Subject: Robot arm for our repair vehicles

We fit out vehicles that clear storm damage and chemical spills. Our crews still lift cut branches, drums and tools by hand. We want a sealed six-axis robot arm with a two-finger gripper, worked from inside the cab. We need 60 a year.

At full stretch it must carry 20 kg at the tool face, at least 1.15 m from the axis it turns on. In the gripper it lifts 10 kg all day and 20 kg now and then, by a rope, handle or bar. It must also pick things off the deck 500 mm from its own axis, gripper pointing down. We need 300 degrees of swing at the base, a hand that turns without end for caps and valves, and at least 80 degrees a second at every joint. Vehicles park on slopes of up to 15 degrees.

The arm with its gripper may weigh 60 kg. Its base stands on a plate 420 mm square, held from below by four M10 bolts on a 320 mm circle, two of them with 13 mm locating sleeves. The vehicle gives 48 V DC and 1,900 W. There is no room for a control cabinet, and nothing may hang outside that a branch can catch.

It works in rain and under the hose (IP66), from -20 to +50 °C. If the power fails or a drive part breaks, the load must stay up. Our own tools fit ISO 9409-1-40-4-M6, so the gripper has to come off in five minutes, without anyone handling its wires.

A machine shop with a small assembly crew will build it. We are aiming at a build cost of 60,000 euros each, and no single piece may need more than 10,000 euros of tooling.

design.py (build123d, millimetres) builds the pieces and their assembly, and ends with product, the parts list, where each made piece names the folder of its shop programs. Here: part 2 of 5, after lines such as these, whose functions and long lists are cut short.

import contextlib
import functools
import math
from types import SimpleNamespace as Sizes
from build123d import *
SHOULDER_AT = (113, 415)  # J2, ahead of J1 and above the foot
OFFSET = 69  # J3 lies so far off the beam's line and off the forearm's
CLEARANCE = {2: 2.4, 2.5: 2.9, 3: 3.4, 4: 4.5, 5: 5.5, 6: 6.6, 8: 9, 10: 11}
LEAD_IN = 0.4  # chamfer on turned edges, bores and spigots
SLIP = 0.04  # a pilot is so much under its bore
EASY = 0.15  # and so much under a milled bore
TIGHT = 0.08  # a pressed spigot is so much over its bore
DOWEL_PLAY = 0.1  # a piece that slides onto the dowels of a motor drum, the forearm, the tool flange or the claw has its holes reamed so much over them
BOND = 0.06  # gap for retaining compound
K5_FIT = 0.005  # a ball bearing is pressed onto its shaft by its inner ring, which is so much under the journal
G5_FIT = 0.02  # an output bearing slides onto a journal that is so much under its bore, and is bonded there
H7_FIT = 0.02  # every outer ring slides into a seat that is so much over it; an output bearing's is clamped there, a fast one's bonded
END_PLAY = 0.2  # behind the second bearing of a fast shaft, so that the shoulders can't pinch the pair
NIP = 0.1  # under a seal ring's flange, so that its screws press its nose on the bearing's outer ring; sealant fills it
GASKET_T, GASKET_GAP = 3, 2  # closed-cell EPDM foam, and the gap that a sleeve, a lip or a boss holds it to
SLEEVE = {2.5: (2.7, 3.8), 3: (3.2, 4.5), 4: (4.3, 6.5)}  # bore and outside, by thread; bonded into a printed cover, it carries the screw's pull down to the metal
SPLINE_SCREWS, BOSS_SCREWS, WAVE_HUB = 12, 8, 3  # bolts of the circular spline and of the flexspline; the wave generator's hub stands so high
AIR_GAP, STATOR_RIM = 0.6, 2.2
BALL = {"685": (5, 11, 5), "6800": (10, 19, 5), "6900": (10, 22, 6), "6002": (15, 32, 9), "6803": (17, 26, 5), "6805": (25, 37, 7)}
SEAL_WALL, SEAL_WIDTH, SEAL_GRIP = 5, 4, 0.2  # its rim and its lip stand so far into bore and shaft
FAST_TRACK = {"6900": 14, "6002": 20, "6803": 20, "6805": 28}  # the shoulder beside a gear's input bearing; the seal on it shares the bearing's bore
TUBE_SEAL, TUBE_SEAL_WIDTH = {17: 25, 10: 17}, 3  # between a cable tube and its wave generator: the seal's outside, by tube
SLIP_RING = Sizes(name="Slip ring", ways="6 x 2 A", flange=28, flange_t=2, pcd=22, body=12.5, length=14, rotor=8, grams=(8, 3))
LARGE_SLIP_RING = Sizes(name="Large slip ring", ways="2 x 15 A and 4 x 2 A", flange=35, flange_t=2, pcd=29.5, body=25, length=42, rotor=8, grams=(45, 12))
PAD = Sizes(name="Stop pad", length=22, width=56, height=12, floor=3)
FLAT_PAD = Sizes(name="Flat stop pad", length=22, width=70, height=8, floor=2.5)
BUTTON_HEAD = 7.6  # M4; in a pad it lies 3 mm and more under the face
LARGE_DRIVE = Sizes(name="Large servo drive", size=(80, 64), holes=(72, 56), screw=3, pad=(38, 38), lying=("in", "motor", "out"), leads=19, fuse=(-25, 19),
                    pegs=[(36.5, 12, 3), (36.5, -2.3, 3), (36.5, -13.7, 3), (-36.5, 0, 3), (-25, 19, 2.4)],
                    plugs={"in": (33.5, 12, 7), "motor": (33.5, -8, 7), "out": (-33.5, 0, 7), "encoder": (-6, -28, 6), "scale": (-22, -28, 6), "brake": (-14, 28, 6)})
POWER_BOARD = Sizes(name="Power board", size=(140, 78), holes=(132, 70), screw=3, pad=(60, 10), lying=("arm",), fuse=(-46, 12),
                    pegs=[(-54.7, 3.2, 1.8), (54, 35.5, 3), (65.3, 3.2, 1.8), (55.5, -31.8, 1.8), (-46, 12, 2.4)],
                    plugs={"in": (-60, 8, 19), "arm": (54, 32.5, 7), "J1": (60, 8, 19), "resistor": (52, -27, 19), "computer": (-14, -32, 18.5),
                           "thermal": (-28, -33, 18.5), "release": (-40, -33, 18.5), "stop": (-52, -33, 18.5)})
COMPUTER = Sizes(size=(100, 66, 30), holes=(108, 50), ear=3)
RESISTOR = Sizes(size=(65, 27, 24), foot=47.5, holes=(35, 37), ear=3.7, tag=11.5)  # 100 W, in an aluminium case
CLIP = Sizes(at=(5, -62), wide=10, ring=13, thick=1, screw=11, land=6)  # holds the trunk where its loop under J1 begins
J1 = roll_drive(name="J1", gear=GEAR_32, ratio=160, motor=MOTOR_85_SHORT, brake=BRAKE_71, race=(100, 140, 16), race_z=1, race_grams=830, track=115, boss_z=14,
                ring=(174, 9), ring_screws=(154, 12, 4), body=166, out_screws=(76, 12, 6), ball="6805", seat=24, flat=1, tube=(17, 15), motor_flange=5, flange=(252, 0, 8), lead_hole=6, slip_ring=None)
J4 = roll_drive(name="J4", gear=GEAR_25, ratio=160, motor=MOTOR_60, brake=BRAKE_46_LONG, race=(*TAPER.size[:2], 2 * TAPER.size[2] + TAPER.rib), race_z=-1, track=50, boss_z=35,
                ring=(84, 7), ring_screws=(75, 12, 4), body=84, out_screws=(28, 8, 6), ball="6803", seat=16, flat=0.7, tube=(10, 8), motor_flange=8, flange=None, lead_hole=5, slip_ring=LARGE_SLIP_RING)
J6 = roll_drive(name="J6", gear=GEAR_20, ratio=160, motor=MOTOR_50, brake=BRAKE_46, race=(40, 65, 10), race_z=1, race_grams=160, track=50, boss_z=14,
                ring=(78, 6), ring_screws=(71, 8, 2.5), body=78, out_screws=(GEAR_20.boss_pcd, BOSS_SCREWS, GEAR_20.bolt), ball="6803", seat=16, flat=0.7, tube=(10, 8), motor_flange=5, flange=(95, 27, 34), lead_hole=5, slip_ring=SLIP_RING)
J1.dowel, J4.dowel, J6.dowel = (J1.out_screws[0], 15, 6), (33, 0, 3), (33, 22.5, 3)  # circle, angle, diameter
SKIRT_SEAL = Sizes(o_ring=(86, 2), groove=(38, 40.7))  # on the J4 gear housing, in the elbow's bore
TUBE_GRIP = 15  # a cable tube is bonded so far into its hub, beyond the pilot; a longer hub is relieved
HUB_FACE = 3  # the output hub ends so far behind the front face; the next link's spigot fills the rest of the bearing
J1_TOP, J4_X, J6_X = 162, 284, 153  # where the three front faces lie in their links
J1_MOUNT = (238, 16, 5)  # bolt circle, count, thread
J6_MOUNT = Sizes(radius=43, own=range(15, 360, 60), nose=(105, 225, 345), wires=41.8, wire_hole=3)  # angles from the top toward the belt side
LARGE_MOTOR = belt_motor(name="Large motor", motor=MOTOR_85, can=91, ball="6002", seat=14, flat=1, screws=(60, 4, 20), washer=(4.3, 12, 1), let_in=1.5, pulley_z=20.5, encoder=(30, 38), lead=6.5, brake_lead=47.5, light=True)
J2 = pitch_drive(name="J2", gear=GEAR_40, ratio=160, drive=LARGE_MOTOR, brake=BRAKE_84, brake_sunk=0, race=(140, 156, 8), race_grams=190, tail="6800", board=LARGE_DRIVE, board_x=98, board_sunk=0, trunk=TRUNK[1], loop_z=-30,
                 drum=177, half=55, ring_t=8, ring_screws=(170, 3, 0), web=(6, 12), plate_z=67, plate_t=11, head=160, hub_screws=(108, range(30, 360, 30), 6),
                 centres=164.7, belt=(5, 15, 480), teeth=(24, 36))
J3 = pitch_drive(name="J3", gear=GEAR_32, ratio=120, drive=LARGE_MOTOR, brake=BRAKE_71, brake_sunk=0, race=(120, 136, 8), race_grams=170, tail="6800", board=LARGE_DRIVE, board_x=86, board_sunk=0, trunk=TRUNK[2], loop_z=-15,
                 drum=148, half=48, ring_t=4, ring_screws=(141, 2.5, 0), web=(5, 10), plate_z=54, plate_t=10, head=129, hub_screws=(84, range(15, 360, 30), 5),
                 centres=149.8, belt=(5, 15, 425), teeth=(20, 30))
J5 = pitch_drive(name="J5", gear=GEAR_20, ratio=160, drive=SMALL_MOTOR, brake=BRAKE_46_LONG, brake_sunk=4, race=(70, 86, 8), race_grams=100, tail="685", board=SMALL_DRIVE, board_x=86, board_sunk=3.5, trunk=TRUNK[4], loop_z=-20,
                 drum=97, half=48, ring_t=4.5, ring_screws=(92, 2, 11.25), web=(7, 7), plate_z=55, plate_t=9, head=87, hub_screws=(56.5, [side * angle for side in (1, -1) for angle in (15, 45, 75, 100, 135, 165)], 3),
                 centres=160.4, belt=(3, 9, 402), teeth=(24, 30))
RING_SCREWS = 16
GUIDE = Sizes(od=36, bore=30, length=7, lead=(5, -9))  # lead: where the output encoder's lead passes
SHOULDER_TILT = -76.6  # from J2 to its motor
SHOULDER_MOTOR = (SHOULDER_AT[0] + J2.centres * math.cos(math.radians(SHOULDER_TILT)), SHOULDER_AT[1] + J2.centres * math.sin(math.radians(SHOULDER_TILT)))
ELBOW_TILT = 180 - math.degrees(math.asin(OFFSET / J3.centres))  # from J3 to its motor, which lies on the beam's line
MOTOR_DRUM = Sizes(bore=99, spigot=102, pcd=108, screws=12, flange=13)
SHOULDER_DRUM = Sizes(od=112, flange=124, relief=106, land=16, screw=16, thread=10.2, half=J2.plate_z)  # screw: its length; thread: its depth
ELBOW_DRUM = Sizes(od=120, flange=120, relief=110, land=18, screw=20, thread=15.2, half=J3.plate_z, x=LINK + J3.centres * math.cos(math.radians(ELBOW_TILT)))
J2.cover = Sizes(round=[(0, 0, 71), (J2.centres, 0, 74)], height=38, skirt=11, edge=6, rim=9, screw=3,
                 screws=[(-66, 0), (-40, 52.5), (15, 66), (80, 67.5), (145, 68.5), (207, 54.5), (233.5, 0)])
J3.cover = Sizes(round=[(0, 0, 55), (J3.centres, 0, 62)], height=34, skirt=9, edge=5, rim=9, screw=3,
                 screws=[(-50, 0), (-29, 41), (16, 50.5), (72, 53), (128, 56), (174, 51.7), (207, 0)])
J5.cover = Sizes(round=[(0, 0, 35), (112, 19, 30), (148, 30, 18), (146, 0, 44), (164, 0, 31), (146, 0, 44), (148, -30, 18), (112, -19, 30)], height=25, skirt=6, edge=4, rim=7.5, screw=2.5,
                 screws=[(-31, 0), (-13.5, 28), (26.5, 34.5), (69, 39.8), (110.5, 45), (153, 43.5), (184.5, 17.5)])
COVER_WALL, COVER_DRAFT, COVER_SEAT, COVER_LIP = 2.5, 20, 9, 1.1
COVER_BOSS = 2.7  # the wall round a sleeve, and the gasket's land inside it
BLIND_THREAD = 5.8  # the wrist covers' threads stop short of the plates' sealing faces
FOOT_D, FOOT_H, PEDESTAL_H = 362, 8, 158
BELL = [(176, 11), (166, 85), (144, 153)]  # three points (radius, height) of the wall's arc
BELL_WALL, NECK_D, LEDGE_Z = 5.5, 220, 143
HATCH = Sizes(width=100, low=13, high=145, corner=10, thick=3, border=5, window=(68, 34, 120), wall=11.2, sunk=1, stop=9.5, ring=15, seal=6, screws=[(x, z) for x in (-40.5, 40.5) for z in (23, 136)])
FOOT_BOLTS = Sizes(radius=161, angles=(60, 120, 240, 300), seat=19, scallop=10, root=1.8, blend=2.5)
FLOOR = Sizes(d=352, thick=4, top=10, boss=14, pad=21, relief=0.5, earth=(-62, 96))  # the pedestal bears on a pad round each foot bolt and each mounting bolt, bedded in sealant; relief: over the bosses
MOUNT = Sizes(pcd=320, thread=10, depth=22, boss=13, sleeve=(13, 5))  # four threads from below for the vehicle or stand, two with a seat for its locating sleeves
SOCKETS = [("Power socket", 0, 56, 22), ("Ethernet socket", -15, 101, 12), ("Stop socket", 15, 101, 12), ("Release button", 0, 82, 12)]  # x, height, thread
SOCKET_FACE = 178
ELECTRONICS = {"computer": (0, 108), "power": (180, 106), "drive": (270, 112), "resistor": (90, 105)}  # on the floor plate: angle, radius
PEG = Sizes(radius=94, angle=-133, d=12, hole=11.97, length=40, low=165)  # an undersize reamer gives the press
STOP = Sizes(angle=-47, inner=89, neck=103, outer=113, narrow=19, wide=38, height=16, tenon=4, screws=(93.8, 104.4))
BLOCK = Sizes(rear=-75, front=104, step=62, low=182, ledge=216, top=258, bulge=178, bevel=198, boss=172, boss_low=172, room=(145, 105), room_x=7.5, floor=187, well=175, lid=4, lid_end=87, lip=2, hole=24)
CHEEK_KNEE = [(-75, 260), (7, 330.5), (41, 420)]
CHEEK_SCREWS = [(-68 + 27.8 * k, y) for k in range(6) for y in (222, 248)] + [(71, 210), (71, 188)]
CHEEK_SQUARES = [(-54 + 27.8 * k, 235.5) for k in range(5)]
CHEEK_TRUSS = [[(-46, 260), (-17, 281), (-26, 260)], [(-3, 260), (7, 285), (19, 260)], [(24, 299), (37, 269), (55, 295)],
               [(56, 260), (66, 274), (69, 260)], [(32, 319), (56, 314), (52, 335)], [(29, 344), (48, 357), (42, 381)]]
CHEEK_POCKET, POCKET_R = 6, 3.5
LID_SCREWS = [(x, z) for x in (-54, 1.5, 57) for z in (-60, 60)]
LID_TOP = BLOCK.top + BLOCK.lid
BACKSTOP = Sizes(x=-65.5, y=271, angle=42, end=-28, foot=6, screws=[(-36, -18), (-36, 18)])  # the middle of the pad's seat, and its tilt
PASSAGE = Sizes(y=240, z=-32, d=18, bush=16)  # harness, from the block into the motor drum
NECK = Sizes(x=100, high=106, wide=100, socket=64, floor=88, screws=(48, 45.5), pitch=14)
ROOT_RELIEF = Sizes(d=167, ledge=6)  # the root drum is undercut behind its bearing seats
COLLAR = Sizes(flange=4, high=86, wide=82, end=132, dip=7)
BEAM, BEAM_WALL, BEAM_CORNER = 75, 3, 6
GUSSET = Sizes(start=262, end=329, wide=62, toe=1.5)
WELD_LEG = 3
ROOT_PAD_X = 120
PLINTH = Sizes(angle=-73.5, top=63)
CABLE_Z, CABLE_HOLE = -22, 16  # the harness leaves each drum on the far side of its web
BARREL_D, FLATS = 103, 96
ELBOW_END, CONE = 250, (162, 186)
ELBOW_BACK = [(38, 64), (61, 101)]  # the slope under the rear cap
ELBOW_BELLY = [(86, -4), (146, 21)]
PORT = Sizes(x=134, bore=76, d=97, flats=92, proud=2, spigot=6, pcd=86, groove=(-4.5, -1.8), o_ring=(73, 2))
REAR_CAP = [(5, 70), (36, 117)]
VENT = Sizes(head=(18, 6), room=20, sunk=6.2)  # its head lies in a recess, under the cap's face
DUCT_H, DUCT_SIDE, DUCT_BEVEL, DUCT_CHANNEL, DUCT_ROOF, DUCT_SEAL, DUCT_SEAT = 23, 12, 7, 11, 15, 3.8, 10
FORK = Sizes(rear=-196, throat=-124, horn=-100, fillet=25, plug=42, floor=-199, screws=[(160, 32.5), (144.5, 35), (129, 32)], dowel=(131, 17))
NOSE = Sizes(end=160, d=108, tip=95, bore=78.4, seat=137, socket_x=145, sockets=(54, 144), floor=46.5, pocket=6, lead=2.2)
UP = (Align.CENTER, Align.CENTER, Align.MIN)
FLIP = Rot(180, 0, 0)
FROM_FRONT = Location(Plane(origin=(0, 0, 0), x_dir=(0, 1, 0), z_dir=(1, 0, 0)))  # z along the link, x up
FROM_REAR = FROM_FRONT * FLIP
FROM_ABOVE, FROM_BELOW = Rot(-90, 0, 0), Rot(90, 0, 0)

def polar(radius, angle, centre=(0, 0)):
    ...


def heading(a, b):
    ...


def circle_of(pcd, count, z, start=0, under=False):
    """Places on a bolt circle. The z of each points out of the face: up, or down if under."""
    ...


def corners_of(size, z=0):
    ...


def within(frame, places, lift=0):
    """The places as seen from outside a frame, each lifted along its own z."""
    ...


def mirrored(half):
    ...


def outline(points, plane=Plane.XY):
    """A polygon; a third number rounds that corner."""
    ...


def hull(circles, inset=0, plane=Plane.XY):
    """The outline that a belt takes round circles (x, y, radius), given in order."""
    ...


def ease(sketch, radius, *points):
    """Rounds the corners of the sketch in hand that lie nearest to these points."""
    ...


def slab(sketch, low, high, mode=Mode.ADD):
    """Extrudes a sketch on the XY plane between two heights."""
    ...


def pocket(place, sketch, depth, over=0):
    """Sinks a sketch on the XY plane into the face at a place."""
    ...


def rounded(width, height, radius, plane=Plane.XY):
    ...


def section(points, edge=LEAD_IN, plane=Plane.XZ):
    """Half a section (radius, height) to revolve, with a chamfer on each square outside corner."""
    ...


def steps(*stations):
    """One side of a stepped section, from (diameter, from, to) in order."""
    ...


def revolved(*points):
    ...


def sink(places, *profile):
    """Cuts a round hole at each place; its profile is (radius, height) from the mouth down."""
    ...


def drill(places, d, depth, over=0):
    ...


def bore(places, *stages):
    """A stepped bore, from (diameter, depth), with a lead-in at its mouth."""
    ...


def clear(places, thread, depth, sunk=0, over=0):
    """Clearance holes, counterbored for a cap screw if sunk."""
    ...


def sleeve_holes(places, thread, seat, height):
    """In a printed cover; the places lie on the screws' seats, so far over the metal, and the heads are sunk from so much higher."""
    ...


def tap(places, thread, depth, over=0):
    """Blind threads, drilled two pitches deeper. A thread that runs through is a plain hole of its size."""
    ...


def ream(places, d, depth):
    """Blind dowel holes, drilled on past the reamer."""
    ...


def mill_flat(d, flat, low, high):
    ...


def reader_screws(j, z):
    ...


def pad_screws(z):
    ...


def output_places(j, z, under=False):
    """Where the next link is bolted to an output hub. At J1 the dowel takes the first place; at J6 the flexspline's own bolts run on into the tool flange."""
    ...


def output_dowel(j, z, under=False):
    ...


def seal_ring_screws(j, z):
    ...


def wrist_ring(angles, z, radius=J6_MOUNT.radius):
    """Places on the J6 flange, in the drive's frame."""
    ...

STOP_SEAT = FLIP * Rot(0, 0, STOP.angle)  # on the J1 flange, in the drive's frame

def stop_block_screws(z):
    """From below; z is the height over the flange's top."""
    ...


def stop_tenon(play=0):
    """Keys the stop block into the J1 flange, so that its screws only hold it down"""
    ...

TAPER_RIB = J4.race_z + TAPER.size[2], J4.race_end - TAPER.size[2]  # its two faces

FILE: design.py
def make_gear_housing(j):
    gear, end = j.gear, j.motor_z + 3
    skirt, seat = gear.od + 4, j.race[1] + H7_FIT
    seats = steps((gear.teeth + 4, j.spline_z, j.race_end + 4.5), (j.race[1] - 6, j.race_end + 4.5, j.race_end), (seat, j.race_end, 0))
    if j is J1:
        outside = steps((j.flange[0] - 2 * SLIP, 0, j.flange[2]), (j.body, j.flange[2], j.race_end + 10), (skirt + 4, j.race_end + 10, end))
    elif j is J6:
        outside = steps((j.body, 0, j.flange[1]), (j.flange[0] - EASY, j.flange[1], j.flange[2]), (j.body - SLIP, j.flange[2], end))
    else:
        mouth, groove, (front, rear) = J4_X - ELBOW_END, SKIRT_SEAL.groove, TAPER_RIB
        outside = steps((j.body, 0, mouth), (skirt - EASY, mouth, groove[0]), (SKIRT_SEAL.o_ring[0], *groove), (skirt - EASY, groove[1], end))
        seats = steps((gear.teeth + 4, j.spline_z, j.race_end - 2), (seat, j.race_end - 2, rear), (j.race[1] - 6, rear, front), (seat, front, 0))
    with BuildPart() as housing:
        revolve(section(outside + steps((gear.od + SLIP, end, j.spline_z)) + seats), Axis.Z)
        if j.flange:
            tap(seal_ring_screws(j, 0), j.ring_screws[2], 8)
            tap(circle_of(gear.pcd, SPLINE_SCREWS, j.spline_z, 15), gear.screw, 2 * gear.screw + 1)
        else:
            clear(seal_ring_screws(j, 0), gear.screw, j.spline_z)
        if j is J1:
            clear(circle_of(*J1_MOUNT[:2], 0, 11.25, under=True), J1_MOUNT[2], j.flange[2])
            pocket(STOP_SEAT, stop_tenon(), STOP.tenon + 0.2)
            clear(within(STOP_SEAT, stop_block_screws(-j.flange[2])), 6, j.flange[2])
        if j is J6:
            clear(wrist_ring(J6_MOUNT.own, j.flange[1]), 3, 7, sunk=3)
            clear(wrist_ring(J6_MOUNT.nose, j.flange[1]), 3, 7)
            drill(wrist_ring(NOSE.sockets, j.flange[1], J6_MOUNT.wires), J6_MOUNT.wire_hole, 7)
    return housing.part


def make_output_hub(j):
    gear, back = j.gear, max(j.race_end + 3, j.boss_z)
    nest = steps((gear.teeth + 4, back, j.boss_z)) if back > j.boss_z else []  # the cup of J1 lies inside its bearing
    seat = max(HUB_FACE, j.boss_z - TUBE_GRIP)
    inside = steps((j.tube[0] + BOND, j.boss_z + 3, seat)) + (steps((j.tube[0] + 2, seat, HUB_FACE)) if seat > HUB_FACE else [])
    with BuildPart() as hub:
        revolve(section(steps((j.race[0] - G5_FIT, HUB_FACE, j.race_end), (j.track - 2, j.race_end, back)) + nest + steps((gear.bore - SLIP, j.boss_z, j.boss_z + 3)) + inside), Axis.Z)
        bolts, outputs = circle_of(gear.boss_pcd, BOSS_SCREWS, j.boss_z), output_places(j, HUB_FACE, under=True)
        pin, length = output_dowel(j, HUB_FACE, under=True), j.boss_z - HUB_FACE
        if j is J4:  # it is long enough for blind holes
            tap(bolts, gear.bolt, 11)
            tap(outputs, j.out_screws[2], 14.6)
            ream(pin, j.dowel[2], 7)
        elif j is J6:
            clear(bolts, gear.bolt, length)
            drill(pin, j.dowel[2], length)
        else:
            drill(bolts, gear.bolt, length)
            drill(outputs + pin, j.out_screws[2], length)
    return hub.part


def make_cable_tube(j):
    """Drawn tube, bonded into the output hub; it shields the cable from the rotor and turns the output encoder."""
    od, bore_d = j.tube
    with BuildPart() as tube:
        revolve(section(steps((od, HUB_FACE, j.cap_z + 6.5), (bore_d, j.cap_z + 6.5, HUB_FACE)), 0.3), Axis.Z)
    return tube.part


def make_bearing_plate(j):
    """Its boss holds the seal that keeps the gear's grease from the motor and the brake."""
    _, od, width = BALL[j.ball]
    seat, boss = j.motor_z - width, j.motor_z + 0.5 + SEAL_WIDTH
    with BuildPart() as plate:
        revolve(section(steps((j.gear.od, j.plate_z, j.motor_z), (od + 5, j.motor_z, boss), (od + H7_FIT, boss, seat), (od - 2.5, seat, j.plate_z + 1), (j.gear.teeth + 1, j.plate_z + 1, j.plate_z))), Axis.Z)
        clear(circle_of(j.gear.pcd, SPLINE_SCREWS, j.motor_z, 15), j.gear.screw, j.motor_z - j.plate_z)
    return plate.part


def lead_hole(j):
    """Where the leads leave a roll drive's motor housing."""
    return Pos(j.motor.od / 2 + 3, 0, j.lead_z) * FROM_FRONT


def make_motor_housing(j):
    gear, motor, back = j.gear, j.motor, j.motor_z + j.motor_flange
    _, od, width = BALL[j.ball]
    holes, seat = circle_of(gear.pcd, SPLINE_SCREWS, back, 15), j.wall_z + width + END_PLAY
    with BuildPart() as housing:
        revolve(section(steps((gear.od, j.motor_z, back), (motor.od + 6, back, j.brake_z), (od - 2.5, j.brake_z, seat), (od + H7_FIT, seat, j.wall_z),
                              (motor.od - 2 * STATOR_RIM, j.wall_z, j.stack_z + motor.stack), (motor.od + BOND, j.stack_z + motor.stack, j.motor_z))), Axis.Z)
        if j.flange:
            clear(holes, gear.screw, j.motor_flange)
        else:  # four bolts close the drive, eight run on into the elbow housing
            drill(holes[::3], gear.screw, j.motor_flange)
            clear(holes[1::3] + holes[2::3], gear.screw, j.motor_flange)
        drill(circle_of(j.brake.pcd, 3, j.brake_z, 60), j.brake.screw, j.brake_z - j.wall_z)
        drill([lead_hole(j)], j.lead_hole, 6.5)
    return housing.part


def make_rotor_shaft(j):
    journal, _, width = BALL[j.ball]
    tip, front, stack_end, end = j.spline_z + TUBE_SEAL_WIDTH, j.motor_z - width, j.stack_z + j.motor.stack, j.cap_z + 3.5
    with BuildPart() as shaft:
        revolve(section(steps((j.seat, tip, front), (journal + K5_FIT, front, j.motor_z), (FAST_TRACK[j.ball], j.motor_z, j.stack_z), (j.motor.bore - BOND, j.stack_z, stack_end),
                              (j.motor.bore + 3, stack_end, stack_end + 2), (journal + 2.5, stack_end + 2, j.wall_z), (journal + K5_FIT, j.wall_z, j.wall_z + width), (j.seat, j.wall_z + width, end),
                              (j.tube[0] + 1, end, tip))), Axis.Z)
        mill_flat(j.seat, j.flat, tip, front)
        mill_flat(j.seat, j.flat, j.brake_z, end)
    return shaft.part


def reader_lead_hole(j):
    return Pos(0, j.encoder_d / 2 + 1.5, j.cap_z + 4.5) * FROM_ABOVE


def make_encoder_cap(j):
    z, brake = j.cap_z, j.brake
    with BuildPart() as cap:
        revolve(section(steps((brake.od, z, z + 2), (j.encoder_d + 3, z + 2, j.end_z), (j.tube[0] + 2, j.end_z, z + 7), (j.encoder_d + BOND, z + 7, z))), Axis.Z)
        clear(circle_of(brake.pcd, 3, z + 2, 60), brake.screw, 2)
        drill([reader_lead_hole(j)], 3, 2.5)
        for ring in (SLIP_RING, LARGE_SLIP_RING) if j.slip_ring else ():  # J4 and J6 share this cap
            drill(circle_of(ring.pcd, 3, j.end_z), 2, 3)
    return cap.part


# ================================================================ belt motors
def motor_screws(m, z):
    return circle_of(m.screws[0], 4, z)  # clear of the belt's two runs


def make_motor_can(m):
    od, shoulder, end = BALL[m.ball][1], m.stack_z + m.motor.stack, m.back_z + 2
    with BuildPart() as can:
        revolve(section(steps((m.can, end, 0), (od - 3, 0, -2), (od + H7_FIT, -2, -m.wall), (m.motor.od - 2 * STATOR_RIM, -m.wall, shoulder), (m.motor.od + BOND, shoulder, end))), Axis.Z)
        drill(motor_screws(m, 0), m.screws[1], m.wall)
    return can.part


def shield_lead_hole(m):
    return Pos(0, (m.motor.od + m.motor.gap) / 4 - 1, m.back_z) * FLIP


def make_motor_shield(m):
    od, seat = BALL[m.ball][1], m.back_z + 2 - END_PLAY
    with BuildPart() as shield:
        revolve(section(steps((m.can, m.back_z, m.back_z + 2), (m.motor.od + BOND + TIGHT, m.back_z + 2, m.shield_z), (od + H7_FIT, m.shield_z, seat), (od - 3, seat, m.back_z))), Axis.Z)
        drill(circle_of(m.encoder[1], 2, m.back_z, under=True), 2.5, m.wall)
        drill([shield_lead_hole(m)], m.lead + 3, m.wall)
    return shield.part


def make_motor_shaft(m, belt_width):
    journal, stack_end, tip = BALL[m.ball][0] + K5_FIT, m.stack_z + m.motor.stack, m.pulley_z + belt_width + 3
    shoulder = BALL[m.ball][0] + 3
    with BuildPart() as shaft:
        revolve(section([(0, m.back_z - 4), *steps((6, m.back_z - 4, m.back_z - 1), (journal, m.back_z - 1, m.shield_z), (shoulder, m.shield_z, m.stack_z), (m.motor.bore - BOND, m.stack_z, stack_end),
                                                   (m.motor.bore + 3, stack_end, stack_end + 2), (shoulder, stack_end + 2, -m.wall), (journal, -m.wall, m.pulley_z), (m.seat, m.pulley_z, tip)), (0, tip)]), Axis.Z)
        mill_flat(m.seat, m.flat, m.pulley_z, tip)
        if m.light:  # less inertia
            drill(circle_of(35, 6, stack_end + 2), 11, m.motor.stack + 2)
    return shaft.part


# ================================================================ pitch joints
def ring_screws(j, z):
    return circle_of(j.ring_screws[0], RING_SCREWS, z, j.ring_screws[2])


def hub_screws(j, z):
    """Through a plate into its hub, clear of the dowel and of the gasket's land round the cover's screws"""
    pcd, angles, _ = j.hub_screws
    return [Pos(*polar(pcd / 2, angle), z) for angle in angles]


def hub_dowel(j, z):
    return [Pos(j.hub_screws[0] / 2, 0, z)]


def make_seal_ring(j):
    """The black ring on each end of a drum: it clamps the bearing's outer ring and holds the lip seal."""
    journal, od, _ = j.race
    seat = j.ring_t - SEAL_WIDTH
    with BuildPart() as ring:
        revolve(section(steps((od - EASY, -2, NIP), (j.drum, NIP, j.ring_t), (journal + 2 * SEAL_WALL, j.ring_t, seat), (journal + 5, seat, -1.5), (j.room, -1.5, -2))), Axis.Z)
        clear(ring_screws(j, j.ring_t), j.ring_screws[1], j.ring_t)
    return ring.part


def hub_outside(j, end):
    return steps((j.pilot - 2 * SLIP, 2, 0), (j.race[0] - G5_FIT, 0, 2 - j.hub_t), (j.race[0] + 5, 2 - j.hub_t, end))


def hub_hollow(j):
    return j.hub_screws[0] - 2 * j.hub_screws[2] - 2


def make_gear_hub(j):
    """Carries the crossed roller bearing, the circular spline, the input shaft with its grease seal, and the brake. z = 0 lies on the plate"""
    gear, thread = j.gear, j.hub_screws[2]
    _, od, width = BALL[j.drive.ball]
    ball, brake = j.ball_z - j.plate_z, j.brake_z - j.plate_z
    floor, well = ball - 0.5 - SEAL_WIDTH, steps((j.brake.od + 0.6, brake, 2)) if j.brake_sunk else []
    with BuildPart() as hub:
        revolve(section(hub_outside(j, -j.hub_t - 2) + steps((gear.od + SLIP, -j.hub_t - 2, -j.hub_t), (hub_hollow(j), -j.hub_t, floor), (od + H7_FIT, floor, ball + width), (od - 3, ball + width, brake)) + well), Axis.Z)
        tap(circle_of(gear.pcd, SPLINE_SCREWS, -j.hub_t, 15, under=True), gear.screw, 2 * gear.screw + 1)
        tap(hub_screws(j, 0), thread, 2 * thread + 1)
        ream(hub_dowel(j, 0), 4, 8)
        tap(circle_of(j.brake.pcd, 3, brake, 60), j.brake.screw, 10 - j.brake_sunk)
    return hub.part


def make_cable_hub(j):
    """Carries the far bearing and the output encoder's read head"""
    thread = j.hub_screws[2]
    with BuildPart() as hub:
        revolve(section(hub_outside(j, -j.hub_t) + steps((hub_hollow(j), -j.hub_t, 2 - GUIDE.length), (GUIDE.od, 2 - GUIDE.length, 2))), Axis.Z)
        tap(hub_screws(j, 0), thread, 2 * thread + 1)
        ream(hub_dowel(j, 0), 4, 8)
        tap(within(FLIP, reader_screws(j, j.hub_t)), 2, 4)
    return hub.part


def make_cable_guide():
    """Bonded into a cable hub's bore, it holds the trunk's bush"""
    with BuildPart() as guide:
        revolve(section(steps((GUIDE.od - BOND, -GUIDE.length, 0), (GUIDE.od + 4, 0, 2), (GUIDE.bore, 2, -GUIDE.length)), 0.8), Axis.Z)
    return guide.part


def make_input_shaft(j):
    """Pulley, brake, bearing, wave generator and tail bearing, in that order"""
    m, tail = j.drive, BALL[j.tail][0]
    journal, _, width = BALL[m.ball]
    tip, collar, wave = j.pulley_z + j.belt[1] + 3, j.ball_z, j.spline_z + j.gear.width + WAVE_HUB
    with BuildPart() as shaft:
        revolve(section([(0, j.web_z - 2), *steps((tail + K5_FIT, j.web_z - 2, j.web_z + 3), (tail + 2, j.web_z + 3, j.spline_z), (m.seat, j.spline_z, wave), (FAST_TRACK[m.ball], wave, collar),
                                                  (journal + K5_FIT, collar, collar + width), (m.seat, collar + width, tip)), (0, tip)]), Axis.Z)
        mill_flat(m.seat, m.flat, j.spline_z, wave)
        mill_flat(m.seat, m.flat, j.brake_z, tip)
    return shaft.part


def drum_bores(j, neck=None):
    """Cuts the inside of a drum: a bearing seat at each end, and the web that takes the flexspline"""
    gear, seat, (web, boss), (_, tail, width) = j.gear, (j.race[1] + H7_FIT, j.half - j.race_z), j.web, BALL[j.tail]
    rooms = [(j.room, neck), (gear.teeth + 5, j.half - j.web_z)] if neck else [(j.room, j.half - j.web_z)]
    bore([Pos(0, 0, j.half)], seat, *rooms)
    bore([FLIP * Pos(0, 0, j.half)], seat, (j.room, j.half + j.web_z - web))
    low, middle, top = j.web_z - boss, j.web_z - 1, j.web_z + 3
    revolve(section([(0, low), *steps((gear.boss + 6, low, middle), (gear.bore - SLIP, middle, top)), (0, top)]), Axis.Z)
    bore([Pos(0, 0, top)], (tail + H7_FIT, width + END_PLAY), (tail - 2, width + 1.5))  # blind, to keep the grease in; its shoulder takes the wave generator's pull
    drill(circle_of(gear.boss_pcd, BOSS_SCREWS, j.web_z), gear.bolt, boss)
    tap(ring_screws(j, j.half) + within(FLIP, ring_screws(j, j.half)), j.ring_screws[1], 7)


def cover_screws(j, z):
    return [Pos(x, y, z) for x, y in mirrored(j.cover.screws)]


def drum_screws(j, z):
    """Through a plate into the motor drum, or into the forearm's base."""
    if j is J5:
        return [Pos(x, y, z) for x, y in mirrored(FORK.screws)]
    return within(Pos(j.centres, 0), circle_of(MOTOR_DRUM.pcd, MOTOR_DRUM.screws, z, 15))


def drum_dowels(j, z):
    """Through a plate: one clocks the motor drum, two locate the forearm's base."""
    return [Pos(x, y, z) for x, y in (mirrored([FORK.dowel]) if j is J5 else [(j.centres - MOTOR_DRUM.pcd / 2, 0)])]


def board_recess(j):
    return Pos(j.board_x, 0) * rounded(j.board.size[0] + 5, j.board.size[1] + 5, 6.5)


def plate_holes(j, frame, belt_side):
    """What a cover hides in a plate, whose inner face is z = 0"""
    t, m, motor = j.plate_t, j.drive, frame * Pos(j.centres, 0)
    bore([frame * FLIP], (j.pilot, t))
    clear(within(frame, hub_screws(j, t)), j.hub_screws[2], t, sunk=j.hub_screws[2])
    drill(within(frame, hub_dowel(j, t)), 4, t)
    clear(within(frame, drum_screws(j, t)), 4, t, sunk=4)
    if j is J5:
        tap(within(frame, cover_screws(j, t)), j.cover.screw, BLIND_THREAD)
    else:
        drill(within(frame, cover_screws(j, t)), j.cover.screw, t)
    drill(within(frame, drum_dowels(j, t)), 4 + DOWEL_PLAY, t)
    if m.let_in:
        bore([motor * FLIP], (MOTOR_DRUM.spigot, m.let_in))
    if belt_side:
        with BuildSketch() as slots:  # the motor slides in these to tension the belt
            with Locations(*within(motor, motor_screws(m, 0))):
                SlotCenterToCenter(3, CLEARANCE[m.screws[1]] + 0.1)
            with Locations(motor):
                SlotCenterToCenter(3, BALL[m.ball][0] + 5)
        extrude(slots.sketch, t, mode=Mode.SUBTRACT)
        drill([motor * Pos(-m.brake_lead, 0, t)], 3.2, t)
    else:
        bore([motor * Pos(0, 0, t)], (round(0.62 * m.can), t))
        if j.board_sunk:  # leaves the plugs' wires room under the cover
            pocket(frame * Pos(0, 0, t), board_recess(j), j.board_sunk)
        drill(within(frame * Pos(j.board_x, 0), corners_of(j.board.holes, t)), j.board.screw, t)


def make_side_plate(j, belt_side):
    """A prong of the elbow's or the wrist's fork."""
    with BuildPart() as plate:
        with BuildSketch() as shape:
            add(hull(j.cover.round))
            Circle(j.head / 2)
            fillet([v for v in shape.vertices() if v.X > 0 and abs(math.hypot(v.X, v.Y) - j.head / 2) < 0.01], 7)
        extrude(amount=j.plate_t, dir=(0, 0, 1))
        plate_holes(j, Location(), belt_side)
    return plate.part


def cover_body(cover, inset, top):
    """An upright skirt, a drafted side and a rounded rim."""
    lean = (top - cover.skirt) * math.tan(math.radians(COVER_DRAFT))
    with BuildPart() as body:
        loft([hull(cover.round, inset + extra, Plane.XY.offset(z)) for z, extra in ((0, 0), (cover.skirt, 0), (top, lean))], ruled=True)
        fillet(body.faces().sort_by(Axis.Z)[-1].edges(), cover.edge - inset)
    return body.part


def make_cover(j):
    cover = j.cover
    with BuildPart() as room:
        add(cover_body(cover, COVER_WALL, cover.height - COVER_WALL))
        slab(hull(cover.round), 0, GASKET_GAP + COVER_WALL, Mode.SUBTRACT)
        slab(hull(cover.round, cover.rim), 0, GASKET_GAP + COVER_WALL)
        drill(cover_screws(j, cover.height), SLEEVE[cover.screw][1] + 2 * COVER_BOSS, cover.height)
    with BuildPart() as shell:
        add(cover_body(cover, 0, cover.height))
        add(room.part, mode=Mode.SUBTRACT)
        slab(hull(cover.round, COVER_LIP), 0, GASKET_GAP, Mode.SUBTRACT)  # the gasket's rebate
        sleeve_holes(cover_screws(j, COVER_SEAT), cover.screw, COVER_SEAT, cover.height)
    return shell.part


def make_cover_gasket(j):
    """It swings in round each sleeve, whose notch is open to the outside"""
    cover, r = j.cover, SLEEVE[j.cover.screw][1] / 2
    rim = hull(cover.round).wire()
    with BuildPart() as gasket:
        with BuildSketch():
            add(hull(cover.round))
            add(hull(cover.round, cover.rim), mode=Mode.SUBTRACT)
            with Locations(*mirrored(cover.screws)):
                Circle(r + COVER_BOSS)
            add(hull(cover.round, COVER_LIP + 0.1), mode=Mode.INTERSECT)
            for screw in mirrored(cover.screws):
                edge, _ = rim.closest_points(Vertex(*screw, 0))
                add(hull([(*screw, r + 0.1), (edge.X, edge.Y, r + 0.1)]), mode=Mode.SUBTRACT)
        extrude(amount=GASKET_T, dir=(0, 0, 1))
    return gasket.part


def motor_drum_port(drum):
    """Where the harness comes in: from the turret block, or from the beam. x points away from the joint."""
    if drum is ELBOW_DRUM:
        return Rot(0, 0, 180 - ELBOW_TILT) * Pos(drum.od / 2, 0, CABLE_Z) * FROM_FRONT
    rise = math.degrees(math.asin((PASSAGE.y - SHOULDER_MOTOR[1]) / (drum.od / 2)))
    return Rot(0, 0, 180 - rise - SHOULDER_TILT) * Pos(drum.od / 2, 0, PASSAGE.z) * FROM_FRONT


def plinth_screws():
    return within(Rot(0, 0, PLINTH.angle - ELBOW_TILT + 90) * FROM_BELOW, pad_screws(ELBOW_DRUM.od / 2))


def motor_drum_blank(drum, stock=0):
    """A motor drum as it leaves the lathe, with so much left on its spigots and faces."""
    d, half = MOTOR_DRUM, drum.half + stock
    flange, land, spigot, pilot = drum.half - d.flange, drum.half - drum.land, half + LARGE_MOTOR.let_in - 0.1, d.spigot - SLIP + 2 * stock
    outside = steps((drum.flange, -half, -flange), (drum.od, -flange, flange), (drum.flange, flange, half)) if drum.flange > drum.od else steps((drum.od, -half, half))
    with BuildPart() as blank:
        revolve(section(steps((pilot, -spigot, -half)) + outside + steps((pilot, half, spigot), (d.bore, spigot, land), (drum.relief, land, -land), (d.bore, -land, -spigot))), Axis.Z)
    return blank.part


def make_motor_drum(drum):
    """Joins the two plates and houses the belt motor."""
    d = MOTOR_DRUM
    with BuildPart() as tube:
        add(motor_drum_blank(drum))
        for end in (Location(), FLIP):
            tap(within(end, circle_of(d.pcd, d.screws, drum.half, 15)), 4, drum.thread)
            ream([end * Pos(-d.pcd / 2, 0, drum.half)], 4, 8)
        drill([motor_drum_port(drum)], PASSAGE.d, 7)
        if drum is ELBOW_DRUM:
            drill(plinth_screws(), 4, 6)
    return tube.part


# ================================================================ pedestal
@functools.cache
def bell_arc():
    arc = Edge.make_three_point_arc(*BELL)
    return arc.arc_center, arc.radius


def bell_radius(z, inset=0):
    centre, radius = bell_arc()
    return centre.X + math.sqrt((radius - inset) ** 2 - (z - centre.Y) ** 2)


@functools.cache
def bell(inset, low, high):
    """The pedestal's bulging wall as a solid, or what lies so far inside it."""
    with BuildPart() as body:
        with BuildSketch(Plane.XZ):
            with BuildLine():
                arc = ThreePointArc(*[(bell_radius(z, inset), z) for z in (low, (low + high) / 2, high)])
                Polyline(arc @ 1, (0, high), (0, low), arc @ 0)
            make_face()
        revolve(axis=Axis.Z)
    return body.part


def wall_panel(width, low, high, corner, reach=100):
    """A prism that stands out from the axis toward +y."""
    with BuildPart() as panel:
        extrude(rounded(width, high - low, corner, Plane((0, reach, (low + high) / 2), (-1, 0, 0), (0, 1, 0))), 100)
    return panel.part


def hatch_screws(inset):
    """Square to the wall, on the side toward +y."""
    centre, radius = bell_arc()
    places = []
    for x, z in HATCH.screws:
        turn, lean = math.asin(x / bell_radius(z)), math.asin((z - centre.Y) / radius)
        places.append(Rot(0, 0, -math.degrees(turn)) * Pos(0, bell_radius(z), z) * Rot(math.degrees(lean) - 90, 0, 0) * Pos(0, 0, -inset))
    return places


QUARTERS = [Rot(0, 0, angle) for angle in (0, 90, 180, 270)]


def scallop(grown, low):
    r, size = FOOT_BOLTS.radius, FOOT_BOLTS.scallop
    with BuildPart() as flute:
        extrude(hull([(r, 0, size), (r + 25, -14, size), (r + 25, 14, size)], -grown, Plane.XY.offset(low)), PEDESTAL_H - low, dir=(0, 0, 1), taper=-1)
        fillet(flute.faces().sort_by(Axis.Z)[0].edges(), FOOT_BOLTS.root)
    return flute.part


@functools.cache
def pedestal_outside():
    with BuildPart() as body:
        with BuildSketch(Plane.XZ) as side:
            with BuildLine():
                ThreePointArc(*BELL)
                Polyline(BELL[2], (BELL[2][0] - 2.2, PEDESTAL_H), (0, PEDESTAL_H), (0, 0), (FOOT_D / 2, 0), (FOOT_D / 2 - 0.3, FOOT_H), BELL[0])
            make_face()
            ease(side, 5, (BELL[2][0] - 2.2, PEDESTAL_H))
        revolve(axis=Axis.Z)
        with Locations(*[Rot(0, 0, angle) for angle in FOOT_BOLTS.angles]):
            add(scallop(0, FOOT_BOLTS.seat), mode=Mode.SUBTRACT)
        fillet([edge for face in body.faces() for rim in face.inner_wires() for edge in rim.edges()], FOOT_BOLTS.blend)
    return body.part


@functools.cache
def pedestal_room():
    """Thin in the wall, thicker behind the hatches, with bosses behind the scallops and bosses for the mounting threads"""
    with BuildPart() as room:
        add(bell(BELL_WALL, -5, LEDGE_Z))
        for size in ((HATCH.width + 18, FOOT_D), (FOOT_D, HATCH.width + 18)):
            with BuildSketch(Plane.XY.offset(-6)):
                Rectangle(*size)
            extrude(amount=PEDESTAL_H, taper=-1, mode=Mode.SUBTRACT)
        add(bell(HATCH.wall, -5, LEDGE_Z))
        with Locations(*[Rot(0, 0, angle) for angle in FOOT_BOLTS.angles]):
            add(scallop(BELL_WALL, -6), mode=Mode.SUBTRACT)
        with Locations(*circle_of(MOUNT.pcd + 4, 4, -6, 45)):
            Cone(MOUNT.boss, MOUNT.boss + 3, PEDESTAL_H, align=UP, mode=Mode.SUBTRACT)
    return room.part


@functools.cache
def hatch_opening():
    """The recess that a hatch lies in, and the window behind it."""
    h = HATCH
    with BuildPart() as opening:
        add(wall_panel(h.width + 2 * h.border, h.low - 0.5, h.high + h.border, h.corner + h.border))
        add(bell(h.thick + GASKET_GAP, 0, PEDESTAL_H), mode=Mode.SUBTRACT)
        add(wall_panel(*h.window, h.corner, reach=120))
    return opening.part

def foot_bolts(z):
    return [Pos(*polar(FOOT_BOLTS.radius, angle), z) for angle in FOOT_BOLTS.angles]


def mounts(z):
    """The first and the third are located by a sleeve."""
    return circle_of(MOUNT.pcd, 4, z, 45, under=True)


def make_pedestal():
    seat = J1_TOP - J1.flange[2]
    with BuildPart() as pedestal:
        add(pedestal_outside())
        add(pedestal_room(), mode=Mode.SUBTRACT)
        with Locations(*QUARTERS):
            add(hatch_opening(), mode=Mode.SUBTRACT)
        bore([Pos(0, 0, PEDESTAL_H)], (J1.flange[0], PEDESTAL_H - seat), (NECK_D, PEDESTAL_H - LEDGE_Z))
        drill(circle_of(*J1_MOUNT[:2], seat, 11.25), J1_MOUNT[2], seat - LEDGE_Z)
        drill([FLIP], FLOOR.d + 0.6, FLOOR.thick + GASKET_GAP)
        drill([place * FLIP for place in foot_bolts(0)], FLOOR.boss + 1, FLOOR.top + FLOOR.relief)
        tap(mounts(FLOOR.thick + GASKET_GAP), MOUNT.thread, MOUNT.depth)
        drill(mounts(FLOOR.thick + GASKET_GAP)[::2], *MOUNT.sleeve)
        clear(foot_bolts(FOOT_BOLTS.seat), 8, FOOT_BOLTS.seat)
        drill([place for quarter in QUARTERS for place in within(quarter, hatch_screws(HATCH.thick + GASKET_GAP))], 4, 7, over=0.5)
    return pedestal.part


def socket_place(x, z):
    return Pos(x, SOCKET_FACE, z) * FROM_ABOVE


def make_hatch(sockets=False):
    h = HATCH
    with BuildPart() as hatch:
        add(bell(0, 0, PEDESTAL_H))
        add(wall_panel(h.width, h.low + 1, h.high, h.corner), mode=Mode.INTERSECT)
        if sockets:  # the rear hatch has a flat boss for them
            add(wall_panel(h.window[0] - 4, h.window[1] + 2, h.window[2] - 2, h.corner, reach=SOCKET_FACE - 100))
            add(wall_panel(h.window[0] - 10, h.window[1] + 5, h.window[2] - 5, h.corner - 3, reach=SOCKET_FACE - 103), mode=Mode.SUBTRACT)
            for _, x, z, thread in SOCKETS:
                drill([socket_place(x, z)], thread + 0.4, 3)
        add(bell(h.thick, -1, PEDESTAL_H + 1), mode=Mode.SUBTRACT)
        with Locations(*hatch_screws(h.thick + GASKET_GAP)):  # these hold the sleeves, which set the gasket's squeeze
            Cylinder(h.stop / 2, GASKET_GAP + 1, align=UP)
        sink(hatch_screws(h.sunk), *steps((BUTTON_HEAD + 0.8, 2, 0), (SLEEVE[4][1] + BOND, 0, -5)))
    return hatch.part


def make_hatch_gasket():
    """A narrow frame through the screws, with a ring round each"""
    h, (_, low), (x, high) = HATCH, HATCH.screws[0], HATCH.screws[-1]
    with BuildPart() as gasket:
        for grown, mode in ((h.seal, Mode.ADD), (-h.seal, Mode.SUBTRACT)):
            add(wall_panel(2 * x + grown, low - grown / 2, high + grown / 2, 1), mode=mode)
        with Locations(*hatch_screws(h.thick + GASKET_T / 2)):
            Cylinder(h.ring / 2, 2 * GASKET_T)
        add(bell(h.thick, 0, PEDESTAL_H), mode=Mode.INTERSECT)
        add(bell(h.thick + GASKET_T, -1, PEDESTAL_H + 1), mode=Mode.SUBTRACT)
        drill(hatch_screws(0), h.stop + 0.4, 8)
    return gasket.part


def on_floor(what):
    angle, radius = ELECTRONICS[what]
    return Rot(0, 0, angle) * Pos(radius, 0, FLOOR.top) * Rot(0, 0, 90)


EARTH = Pos(*FLOOR.earth, FLOOR.top) * Rot(0, 0, 75)
CLIP_SCREW = Pos(CLIP.at[0], CLIP.at[1] - CLIP.screw, FLOOR.top)


def make_floor_plate():
    """Closes the pedestal, carries the electronics on raised lands, and leads their heat into the stand"""
    with BuildPart() as plate:
        Cylinder(FLOOR.d / 2, FLOOR.thick, align=UP)
        with Locations(*foot_bolts(0), Pos(*FLOOR.earth)):
            Cylinder(FLOOR.boss / 2, FLOOR.top, align=UP)
        with Locations(*foot_bolts(FLOOR.thick), *mounts(FLOOR.thick + GASKET_GAP)):
            Cylinder(FLOOR.pad / 2, GASKET_GAP, align=UP)
        slab(hull([(*CLIP.at, CLIP.land), (CLIP.at[0], CLIP.at[1] - 2 * CLIP.screw, CLIP.land)]), 0, FLOOR.top)
        for what, unit in (("computer", COMPUTER), ("power", POWER_BOARD), ("drive", LARGE_DRIVE), ("resistor", RESISTOR)):
            land = (RESISTOR.size[0], RESISTOR.foot) if unit is RESISTOR else [side + 10 for side in unit.holes]
            extrude(on_floor(what) * rounded(*land, 5), FLOOR.top, dir=(0, 0, -1))
            tap(within(on_floor(what), corners_of(unit.holes)), 4 if unit is RESISTOR else 3, 6.5)
        uprights, root = plate.edges().filter_by(Axis.Z), CLIP.at[1] - 1.5 * CLIP.screw
        fillet([uprights.sort_by_distance((CLIP.at[0] + side * CLIP.land, root, FLOOR.top))[0] for side in (1, -1)], 8.5)
        drill(foot_bolts(FLOOR.top), 8, FLOOR.top)
        drill(mounts(0), MOUNT.sleeve[0] + 0.5, FLOOR.thick + GASKET_GAP)
        tap([CLIP_SCREW], 4, 6.5)
        tap([EARTH], 5, 6.3)
    return plate.part


def make_floor_gasket():
    with BuildPart() as gasket:
        with BuildSketch():
            Circle(FLOOR.d / 2)
            Circle(FLOOR.d / 2 - 8, mode=Mode.SUBTRACT)
            with Locations(*foot_bolts(0)):
                Circle(FLOOR.pad / 2 + 4)
        extrude(amount=GASKET_T)
        drill(mounts(0) + foot_bolts(GASKET_T), FLOOR.pad + 0.5, GASKET_T)
    return gasket.part


def make_stop_block():
    s = STOP
    with BuildPart() as block:
        half = [(s.inner, s.narrow / 2), (s.neck, s.narrow / 2, 2.7), (s.neck, s.wide / 2), (s.outer - 2, s.wide / 2)]
        slab(outline([*half, (s.outer, 0), *[(x, -y, *radius) for x, y, *radius in half[::-1]]]), 0, s.height)
        slab(stop_tenon(EASY), -s.tenon, 0)
        tap(stop_block_screws(-s.tenon), 6, 13.6)
    return block.part


# ================================================================ turret
def on_block(points, y):
    return [Pos(x, y, z) * FROM_ABOVE for x, z in points]


def on_j1(places):
    """From the J1 drive's frame into the turret's."""
    return within(Pos(0, J1_TOP) * FROM_ABOVE * FLIP, places)


def lid_rebate(inset=0):
    b, lip = BLOCK, BLOCK.lip + inset
    return Pos((b.rear + b.lid_end) / 2, 0) * rounded(b.lid_end - b.rear - 2 * lip, 2 * (J2.plate_z - lip), 11)


PASSAGE_MOUTH = Pos(*SHOULDER_MOTOR) * Rot(0, 0, SHOULDER_TILT) * motor_drum_port(SHOULDER_DRUM) * FLIP  # in the cradle, in line with the drum's port


def make_turret_block():
    b, half, wide = BLOCK, J2.plate_z, J2.outside
    top = Pos(0, b.top) * FROM_ABOVE
    with BuildPart() as skirt:  # flush with the cheeks, and swelling over the bearing
        with BuildSketch(Plane(Pos(0, b.low) * FROM_ABOVE)) as plan:
            Circle(b.bulge / 2)
            Rectangle(100, b.bulge, mode=Mode.INTERSECT)
            with Locations(((b.rear + b.step) / 2, 0)):
                Rectangle(b.step - b.rear, 2 * wide)
            ease(plan, 12, *[(x, y) for x in (-43, 43) for y in (-wide, wide)])
        extrude(amount=b.ledge - b.low)
        slab(outline([(b.rear, b.low), (b.step, b.low), (b.step, b.ledge, 12), (b.rear, b.ledge)]), -b.bulge, b.bulge, Mode.INTERSECT)
        for side in (1, -1):
            extrude(outline([(b.ledge, side * wide), (b.bevel, side * (wide + 12)), (b.ledge, side * (wide + 12))], Plane.YZ), 60, both=True, mode=Mode.SUBTRACT)
    with BuildPart() as block:
        slab(outline([(b.rear, b.low), (b.front, b.low), (b.front, b.top), (b.rear, b.top)]), -half, half)
        add(skirt.part)
        drill([Pos(*SHOULDER_MOTOR, half)], SHOULDER_DRUM.od + 0.4, 2 * half)
        drill([Pos(*SHOULDER_MOTOR, half), Pos(*SHOULDER_MOTOR, -half) * FLIP], SHOULDER_DRUM.flange + 1, MOTOR_DRUM.flange + 0.5)
        hub = J1_TOP - HUB_FACE
        revolve(section([(0, hub), *steps((J1.race[0] - SLIP, hub, J1_TOP - 1), (J1.track, J1_TOP - 1, b.boss_low), (b.boss, b.boss_low, b.low)), (0, b.low)], 0, Plane.XY), Axis.Y)
        chamfer([e for e in block.edges().filter_by(GeomType.CIRCLE) if e.center(CenterOf.MASS).Y < J1_TOP and (e.radius > J1.track / 2 - 1 or e.arc_center.Y < hub + 0.1)], LEAD_IN)
        pocket(top * Pos(b.room_x, 0), rounded(*b.room, 11), b.top - b.floor)
        pocket(top, lid_rebate(), GASKET_GAP)
        sink([top], (48, b.floor - b.top), (48, b.well - b.top), (b.hole / 2, b.well - b.top), (b.hole / 2, hub - b.top))
        clear(on_j1(output_places(J1, J1_TOP - b.well, under=True)), J1.out_screws[2], b.well - hub)
        drill(on_j1(output_dowel(J1, J1_TOP - b.well, under=True)), J1.dowel[2], b.well - hub)
        tap([Pos(x, y, z) * turn for x, y in CHEEK_SCREWS for z, turn in ((half, Location()), (-half, FLIP))], 5, 10.3)
        tap(on_block(LID_SCREWS, b.top - GASKET_GAP), 3, 6)
        ream([Pos(0, b.low) * FROM_BELOW * Pos(*polar(PEG.radius, -PEG.angle))], PEG.hole, PEG.low + PEG.length - b.low + 0.5)
        drill([PASSAGE_MOUTH], PASSAGE.d, 22, over=1)
    return block.part


def make_turret_lid():
    b = BLOCK
    with BuildPart() as lid:
        with Locations(((b.rear + b.lid_end) / 2, 0)):
            Box(b.lid_end - b.rear, 2 * J2.plate_z - 0.6, b.lid, align=UP)
        fillet(lid.edges().filter_by(Axis.Z), 3)
        clear([Pos(x, z, b.lid) for x, z in LID_SCREWS], 3, b.lid)
        drill([Pos(x, z, b.lid) for x, z in BACKSTOP.screws], 4, b.lid)
    return lid.part


def make_turret_gasket():
    b = BLOCK
    with BuildPart() as gasket:
        slab(lid_rebate(0.2), 0, GASKET_T)
        pocket(Pos(b.room_x, 0, GASKET_T), rounded(*b.room, 11), GASKET_T)
        clear([Pos(x, z, GASKET_T) for x, z in LID_SCREWS], 3, GASKET_T)
    return gasket.part


BACKSTOP_SEAT = Pos(BACKSTOP.x, BACKSTOP.y) * Rot(0, 0, BACKSTOP.angle) * FROM_ABOVE


def make_backstop():
    """Holds the pad that the beam lies back on."""
    s, floor = BACKSTOP, LID_TOP
    low, high = (polar(side * (PAD.length / 2 + 1), s.angle, (s.x, s.y)) for side in (-1, 1))
    with BuildPart() as wedge:
        slab(outline([(low[0], floor), low, high, (high[0] + 6, high[1]), (high[0] + 6, floor + s.foot, 5.5), (s.end, floor + s.foot), (s.end, floor)]), -PAD.width / 2, PAD.width / 2)
        tap(within(BACKSTOP_SEAT, pad_screws(0)), 4, 6.2)
        clear(on_block(s.screws, floor + s.foot), 4, s.foot)
    return wedge.part


def make_cheek(side):
    """side is 1 for the belt side; the other is its mirror image, with the harness's holes."""
    b, t = BLOCK, J2.plate_t
    turned = lambda points: [(p[0], side * p[1], *p[2:]) for p in points]
    frame = Pos(*turned([SHOULDER_AT])[0]) * Rot(0, 0, side * SHOULDER_TILT)
    with BuildPart() as cheek:
        with BuildSketch() as shape:
            add(frame * hull(J2.cover.round))
            with Locations(frame):
                Circle(J2.head / 2)
            add(outline(turned([(b.rear, b.ledge + 0.1), (b.step + 0.1, b.ledge + 0.1, 12.1), (b.step + 0.1, b.low), (SHOULDER_MOTOR[0] - 14, b.low), SHOULDER_MOTOR, *CHEEK_KNEE[::-1]][::side])))
            ease(shape, 7, *turned([CHEEK_KNEE[1], (190, 395), (34, 404)]))
        extrude(amount=t, dir=(0, 0, 1))
        with BuildSketch() as truss:
            for corners in CHEEK_TRUSS:
                add(hull([(x, y, POCKET_R) for x, y in turned(corners)]))
            with Locations(*turned(CHEEK_SQUARES)):
                RectangleRounded(15.5, 13, POCKET_R)
        pocket(Pos(0, 0, t), truss.sketch, CHEEK_POCKET)
        clear([Pos(x, y, t) for x, y in turned(CHEEK_SCREWS)], 5, t)
        plate_holes(J2, frame, side > 0)
    return cheek.part


# ================================================================ upper arm
def neck_screws(x):
    row = [NECK.pitch * (k - 2.5) for k in range(6)]
    y, z = NECK.screws
    return [Pos(x, *point) * FROM_FRONT for along in row for point in ((y, along), (-y, along), (along, z), (along, -z))]


def root_reliefs():
    """From the web to the ledge under each bearing."""
    ledge = J2.plate_z - J2.hub_t - ROOT_RELIEF.ledge
    return [(J2.web_z, ledge), (-ledge, J2.web_z - J2.web[0])]


def make_root_drum():
    j, n = J2, NECK
    with BuildPart() as drum:
        with BuildSketch() as shape:
            Circle(j.drum / 2)
            Rectangle(n.x, n.high, align=(Align.MIN, Align.CENTER))
            ease(shape, 8.5, (71, n.high / 2), (71, -n.high / 2))
        extrude(amount=n.wide / 2, both=True)
        Cylinder(j.drum / 2, 2 * j.half)
        drum_bores(j)
        for low, high in root_reliefs():
            revolve(section(steps((ROOT_RELIEF.d, low, high), (j.room - 2, high, low)), 0), Axis.Z, mode=Mode.SUBTRACT)
        pocket(Pos(n.x, 0) * FROM_FRONT, rounded(n.socket, n.socket, 8.5), n.x - n.floor)
        drill([Pos(n.x, 0, CABLE_Z) * FROM_FRONT], CABLE_HOLE, 28)
        tap(neck_screws(n.x), 4, 9.2)
    return drum.part


ROOT_PAD_SEAT = Pos(ROOT_PAD_X, -COLLAR.high / 2) * FROM_BELOW


def make_collar():
    c, n, floor = COLLAR, NECK, NECK.x + COLLAR.flange
    with BuildPart() as collar:
        extrude(rounded(n.socket - 2 * SLIP, n.socket - 2 * SLIP, 9, Plane.YZ.offset(n.x - 2)), 2)
        extrude(rounded(n.high, n.wide, 3, Plane.YZ.offset(n.x)), c.flange)
        extrude(rounded(c.high, c.wide, BEAM_CORNER + 2, Plane.YZ.offset(floor)), c.end - floor)
        pocket(Pos(c.end, 0) * FROM_FRONT, rounded(BEAM + 0.2, BEAM + 0.2, BEAM_CORNER - 0.5), c.end - floor)
        pocket(Pos(floor, 0) * FROM_FRONT, rounded(n.socket - 5, n.socket - 5, 6.5), c.flange + 2)
        with Locations((c.end - c.dip + 55, 0)):  # a fish mouth eases the weld's ends
            Cylinder(55, c.wide, mode=Mode.SUBTRACT)
        clear(neck_screws(floor), 4, c.flange)
        drill(within(ROOT_PAD_SEAT, pad_screws(0)), 4, 6)
    return collar.part


def beam_stock():
    start = NECK.x + COLLAR.flange
    with BuildPart() as tube:
        with BuildSketch(Plane.YZ.offset(start)):
            RectangleRounded(BEAM, BEAM, BEAM_CORNER)
            RectangleRounded(BEAM - 2 * BEAM_WALL, BEAM - 2 * BEAM_WALL, BEAM_CORNER - BEAM_WALL, mode=Mode.SUBTRACT)
        extrude(amount=ELBOW_DRUM.x - 45 - start)
    return tube.part


def make_beam():
    with BuildPart() as beam:
        add(beam_stock())
        with Locations((ELBOW_DRUM.x, 0)):
            Cylinder(ELBOW_DRUM.od / 2, BEAM, mode=Mode.SUBTRACT)
    return beam.part


def drum_height(x):
    """Of the elbow's motor drum over the beam's line."""
    return math.sqrt((ELBOW_DRUM.od / 2) ** 2 - (ELBOW_DRUM.x - x) ** 2)


def make_gusset():
    g, face = GUSSET, BEAM / 2
    with BuildPart() as gusset:
        slab(outline([(g.start, face), (g.end, face), (g.end, drum_height(g.end) + g.toe), (g.start, face + g.toe)]), -g.wide / 2, g.wide / 2)
        with Locations((ELBOW_DRUM.x, 0)):
            Cylinder(ELBOW_DRUM.od / 2, g.wide, mode=Mode.SUBTRACT)
    return gusset.part


def drum_bead(z, side):
    """A fillet weld round the elbow's motor drum, on a wall that lies at z and faces one side."""
    r = ELBOW_DRUM.od / 2
    return Pos(ELBOW_DRUM.x, 0) * revolved((r, z), (r + WELD_LEG, z), (r, z + side * WELD_LEG))


def make_gusset_weld():
    """The bead round a gusset: across its toe, along the beam, up the drum and across its heel."""
    g, face, half, leg, heel = GUSSET, BEAM / 2, GUSSET.wide / 2, WELD_LEG, drum_height(GUSSET.end)
    with BuildPart() as bead:
        for side in (1, -1):
            add(drum_bead(side * half, side))
            extrude(outline([(face, side * half), (face + leg, side * half), (face, side * (half + leg))], Plane.YZ.offset(g.start - leg)), g.end - g.start, dir=(1, 0, 0))
        slab(outline([(g.start - leg, face), (g.start, face), (g.start, face + g.toe)]), -half, half)
        slab(outline([(g.end, heel - leg), (g.end + leg, heel), (g.end + leg, heel + g.toe), (g.end, heel + g.toe)]), -half, half)
        slab(outline([(g.start - leg, face), (g.end + leg, face), (g.end + leg, heel + g.toe), (g.end, heel + g.toe), (g.start, face + g.toe)]), -face, face, Mode.INTERSECT)
        with Locations((ELBOW_DRUM.x, 0)):
            Cylinder(ELBOW_DRUM.od / 2, BEAM, mode=Mode.SUBTRACT)
    return bead.part


def make_beam_weld():
    """The bead between one side of the beam and the drum."""
    with BuildPart() as bead:
        add(drum_bead(BEAM / 2, 1))
        with Locations((ELBOW_DRUM.x, 0)):
            Box(ELBOW_DRUM.od, BEAM - BEAM_CORNER, 2 * BEAM, align=(Align.MAX, Align.CENTER, Align.CENTER), mode=Mode.INTERSECT)
    return bead.part


def make_plinth():
    """Saddles the motor drum under the elbow's pad. z = 0 is the drum's axis."""
    with BuildPart() as plinth:
        with Locations((0, 0, PLINTH.top - 8)):
            Box(FLAT_PAD.length, FLAT_PAD.width, 8, align=UP)
        Cylinder(ELBOW_DRUM.od / 2, FLAT_PAD.width, rotation=(90, 0, 0), mode=Mode.SUBTRACT)
        clear(pad_screws(PLINTH.top), 4, 8)
    return plinth.part


# ================================================================ elbow
def on_slope(a, b):
    """The middle of a face that runs from a to b with the air on its left."""
    return Pos((a[0] + b[0]) / 2, (a[1] + b[1]) / 2) * Rot(0, 0, heading(a, b)) * FROM_ABOVE


BACK_FACE, BELLY_FACE = on_slope(*ELBOW_BACK), on_slope(*ELBOW_BELLY[::-1]) * Rot(0, 0, 180)
VENT_SEAT = on_slope(*REAR_CAP) * Pos(10, 0, -VENT.sunk)
ELBOW_TOP = OFFSET + FLATS / 2
J4_IN_ELBOW = Pos(J4_X, OFFSET) * FROM_REAR


def rear_cap_screws(z):
    return within(BACK_FACE, [Pos(x, y, z) for x in (-7, 11) for y in (-41, 41)])


def duct_screws(duct, y):
    return on_block(mirrored([(x, duct.row) for x in duct.screws] + duct.front), y)


def duct_holes(duct, top):
    """In a housing's top: threads for the duct, and slots for the wires"""
    tap(duct_screws(duct, top), 3, 7)
    for x, length in duct.slots:
        pocket(Pos(x, top) * FROM_ABOVE, rounded(length, DUCT_CHANNEL, 5.4), 18)


def port_screws(z):
    return circle_of(PORT.pcd, 8, z, 22.5)


PORT_FACES = [Pos(PORT.x, OFFSET) * turn * Pos(0, 0, FLATS / 2) for turn in (Location(), FLIP)]
PORT_BOARD = Rot(0, 180, 0) * Pos(0, 0, PORT.spigot) * Rot(0, 0, 90)  # its plugs lie above and below the slip ring


@functools.cache
def elbow_outline():
    low = OFFSET - FLATS / 2
    with BuildSketch() as shape:
        Circle(J3.drum / 2)
        add(outline([(60, ELBOW_BELLY[0][1]), *ELBOW_BELLY, (ELBOW_END, low), (ELBOW_END, ELBOW_TOP), (ELBOW_BACK[1][0], ELBOW_TOP), ELBOW_BACK[1],
                     polar(-10, heading(*ELBOW_BACK), ELBOW_BACK[0])]))
        ease(shape, 6.5, ELBOW_BACK[0], (J3.drum / 2, ELBOW_BELLY[0][1]))
        ease(shape, 11, ELBOW_BACK[1], ELBOW_BELLY[1])
    return shape.sketch


def j4_threads():
    """In the floor of the J4 drive's seat."""
    bolts = within(J4_IN_ELBOW, seal_ring_screws(J4, J4.motor_z + J4.motor_flange))
    return bolts[1::3] + bolts[2::3]
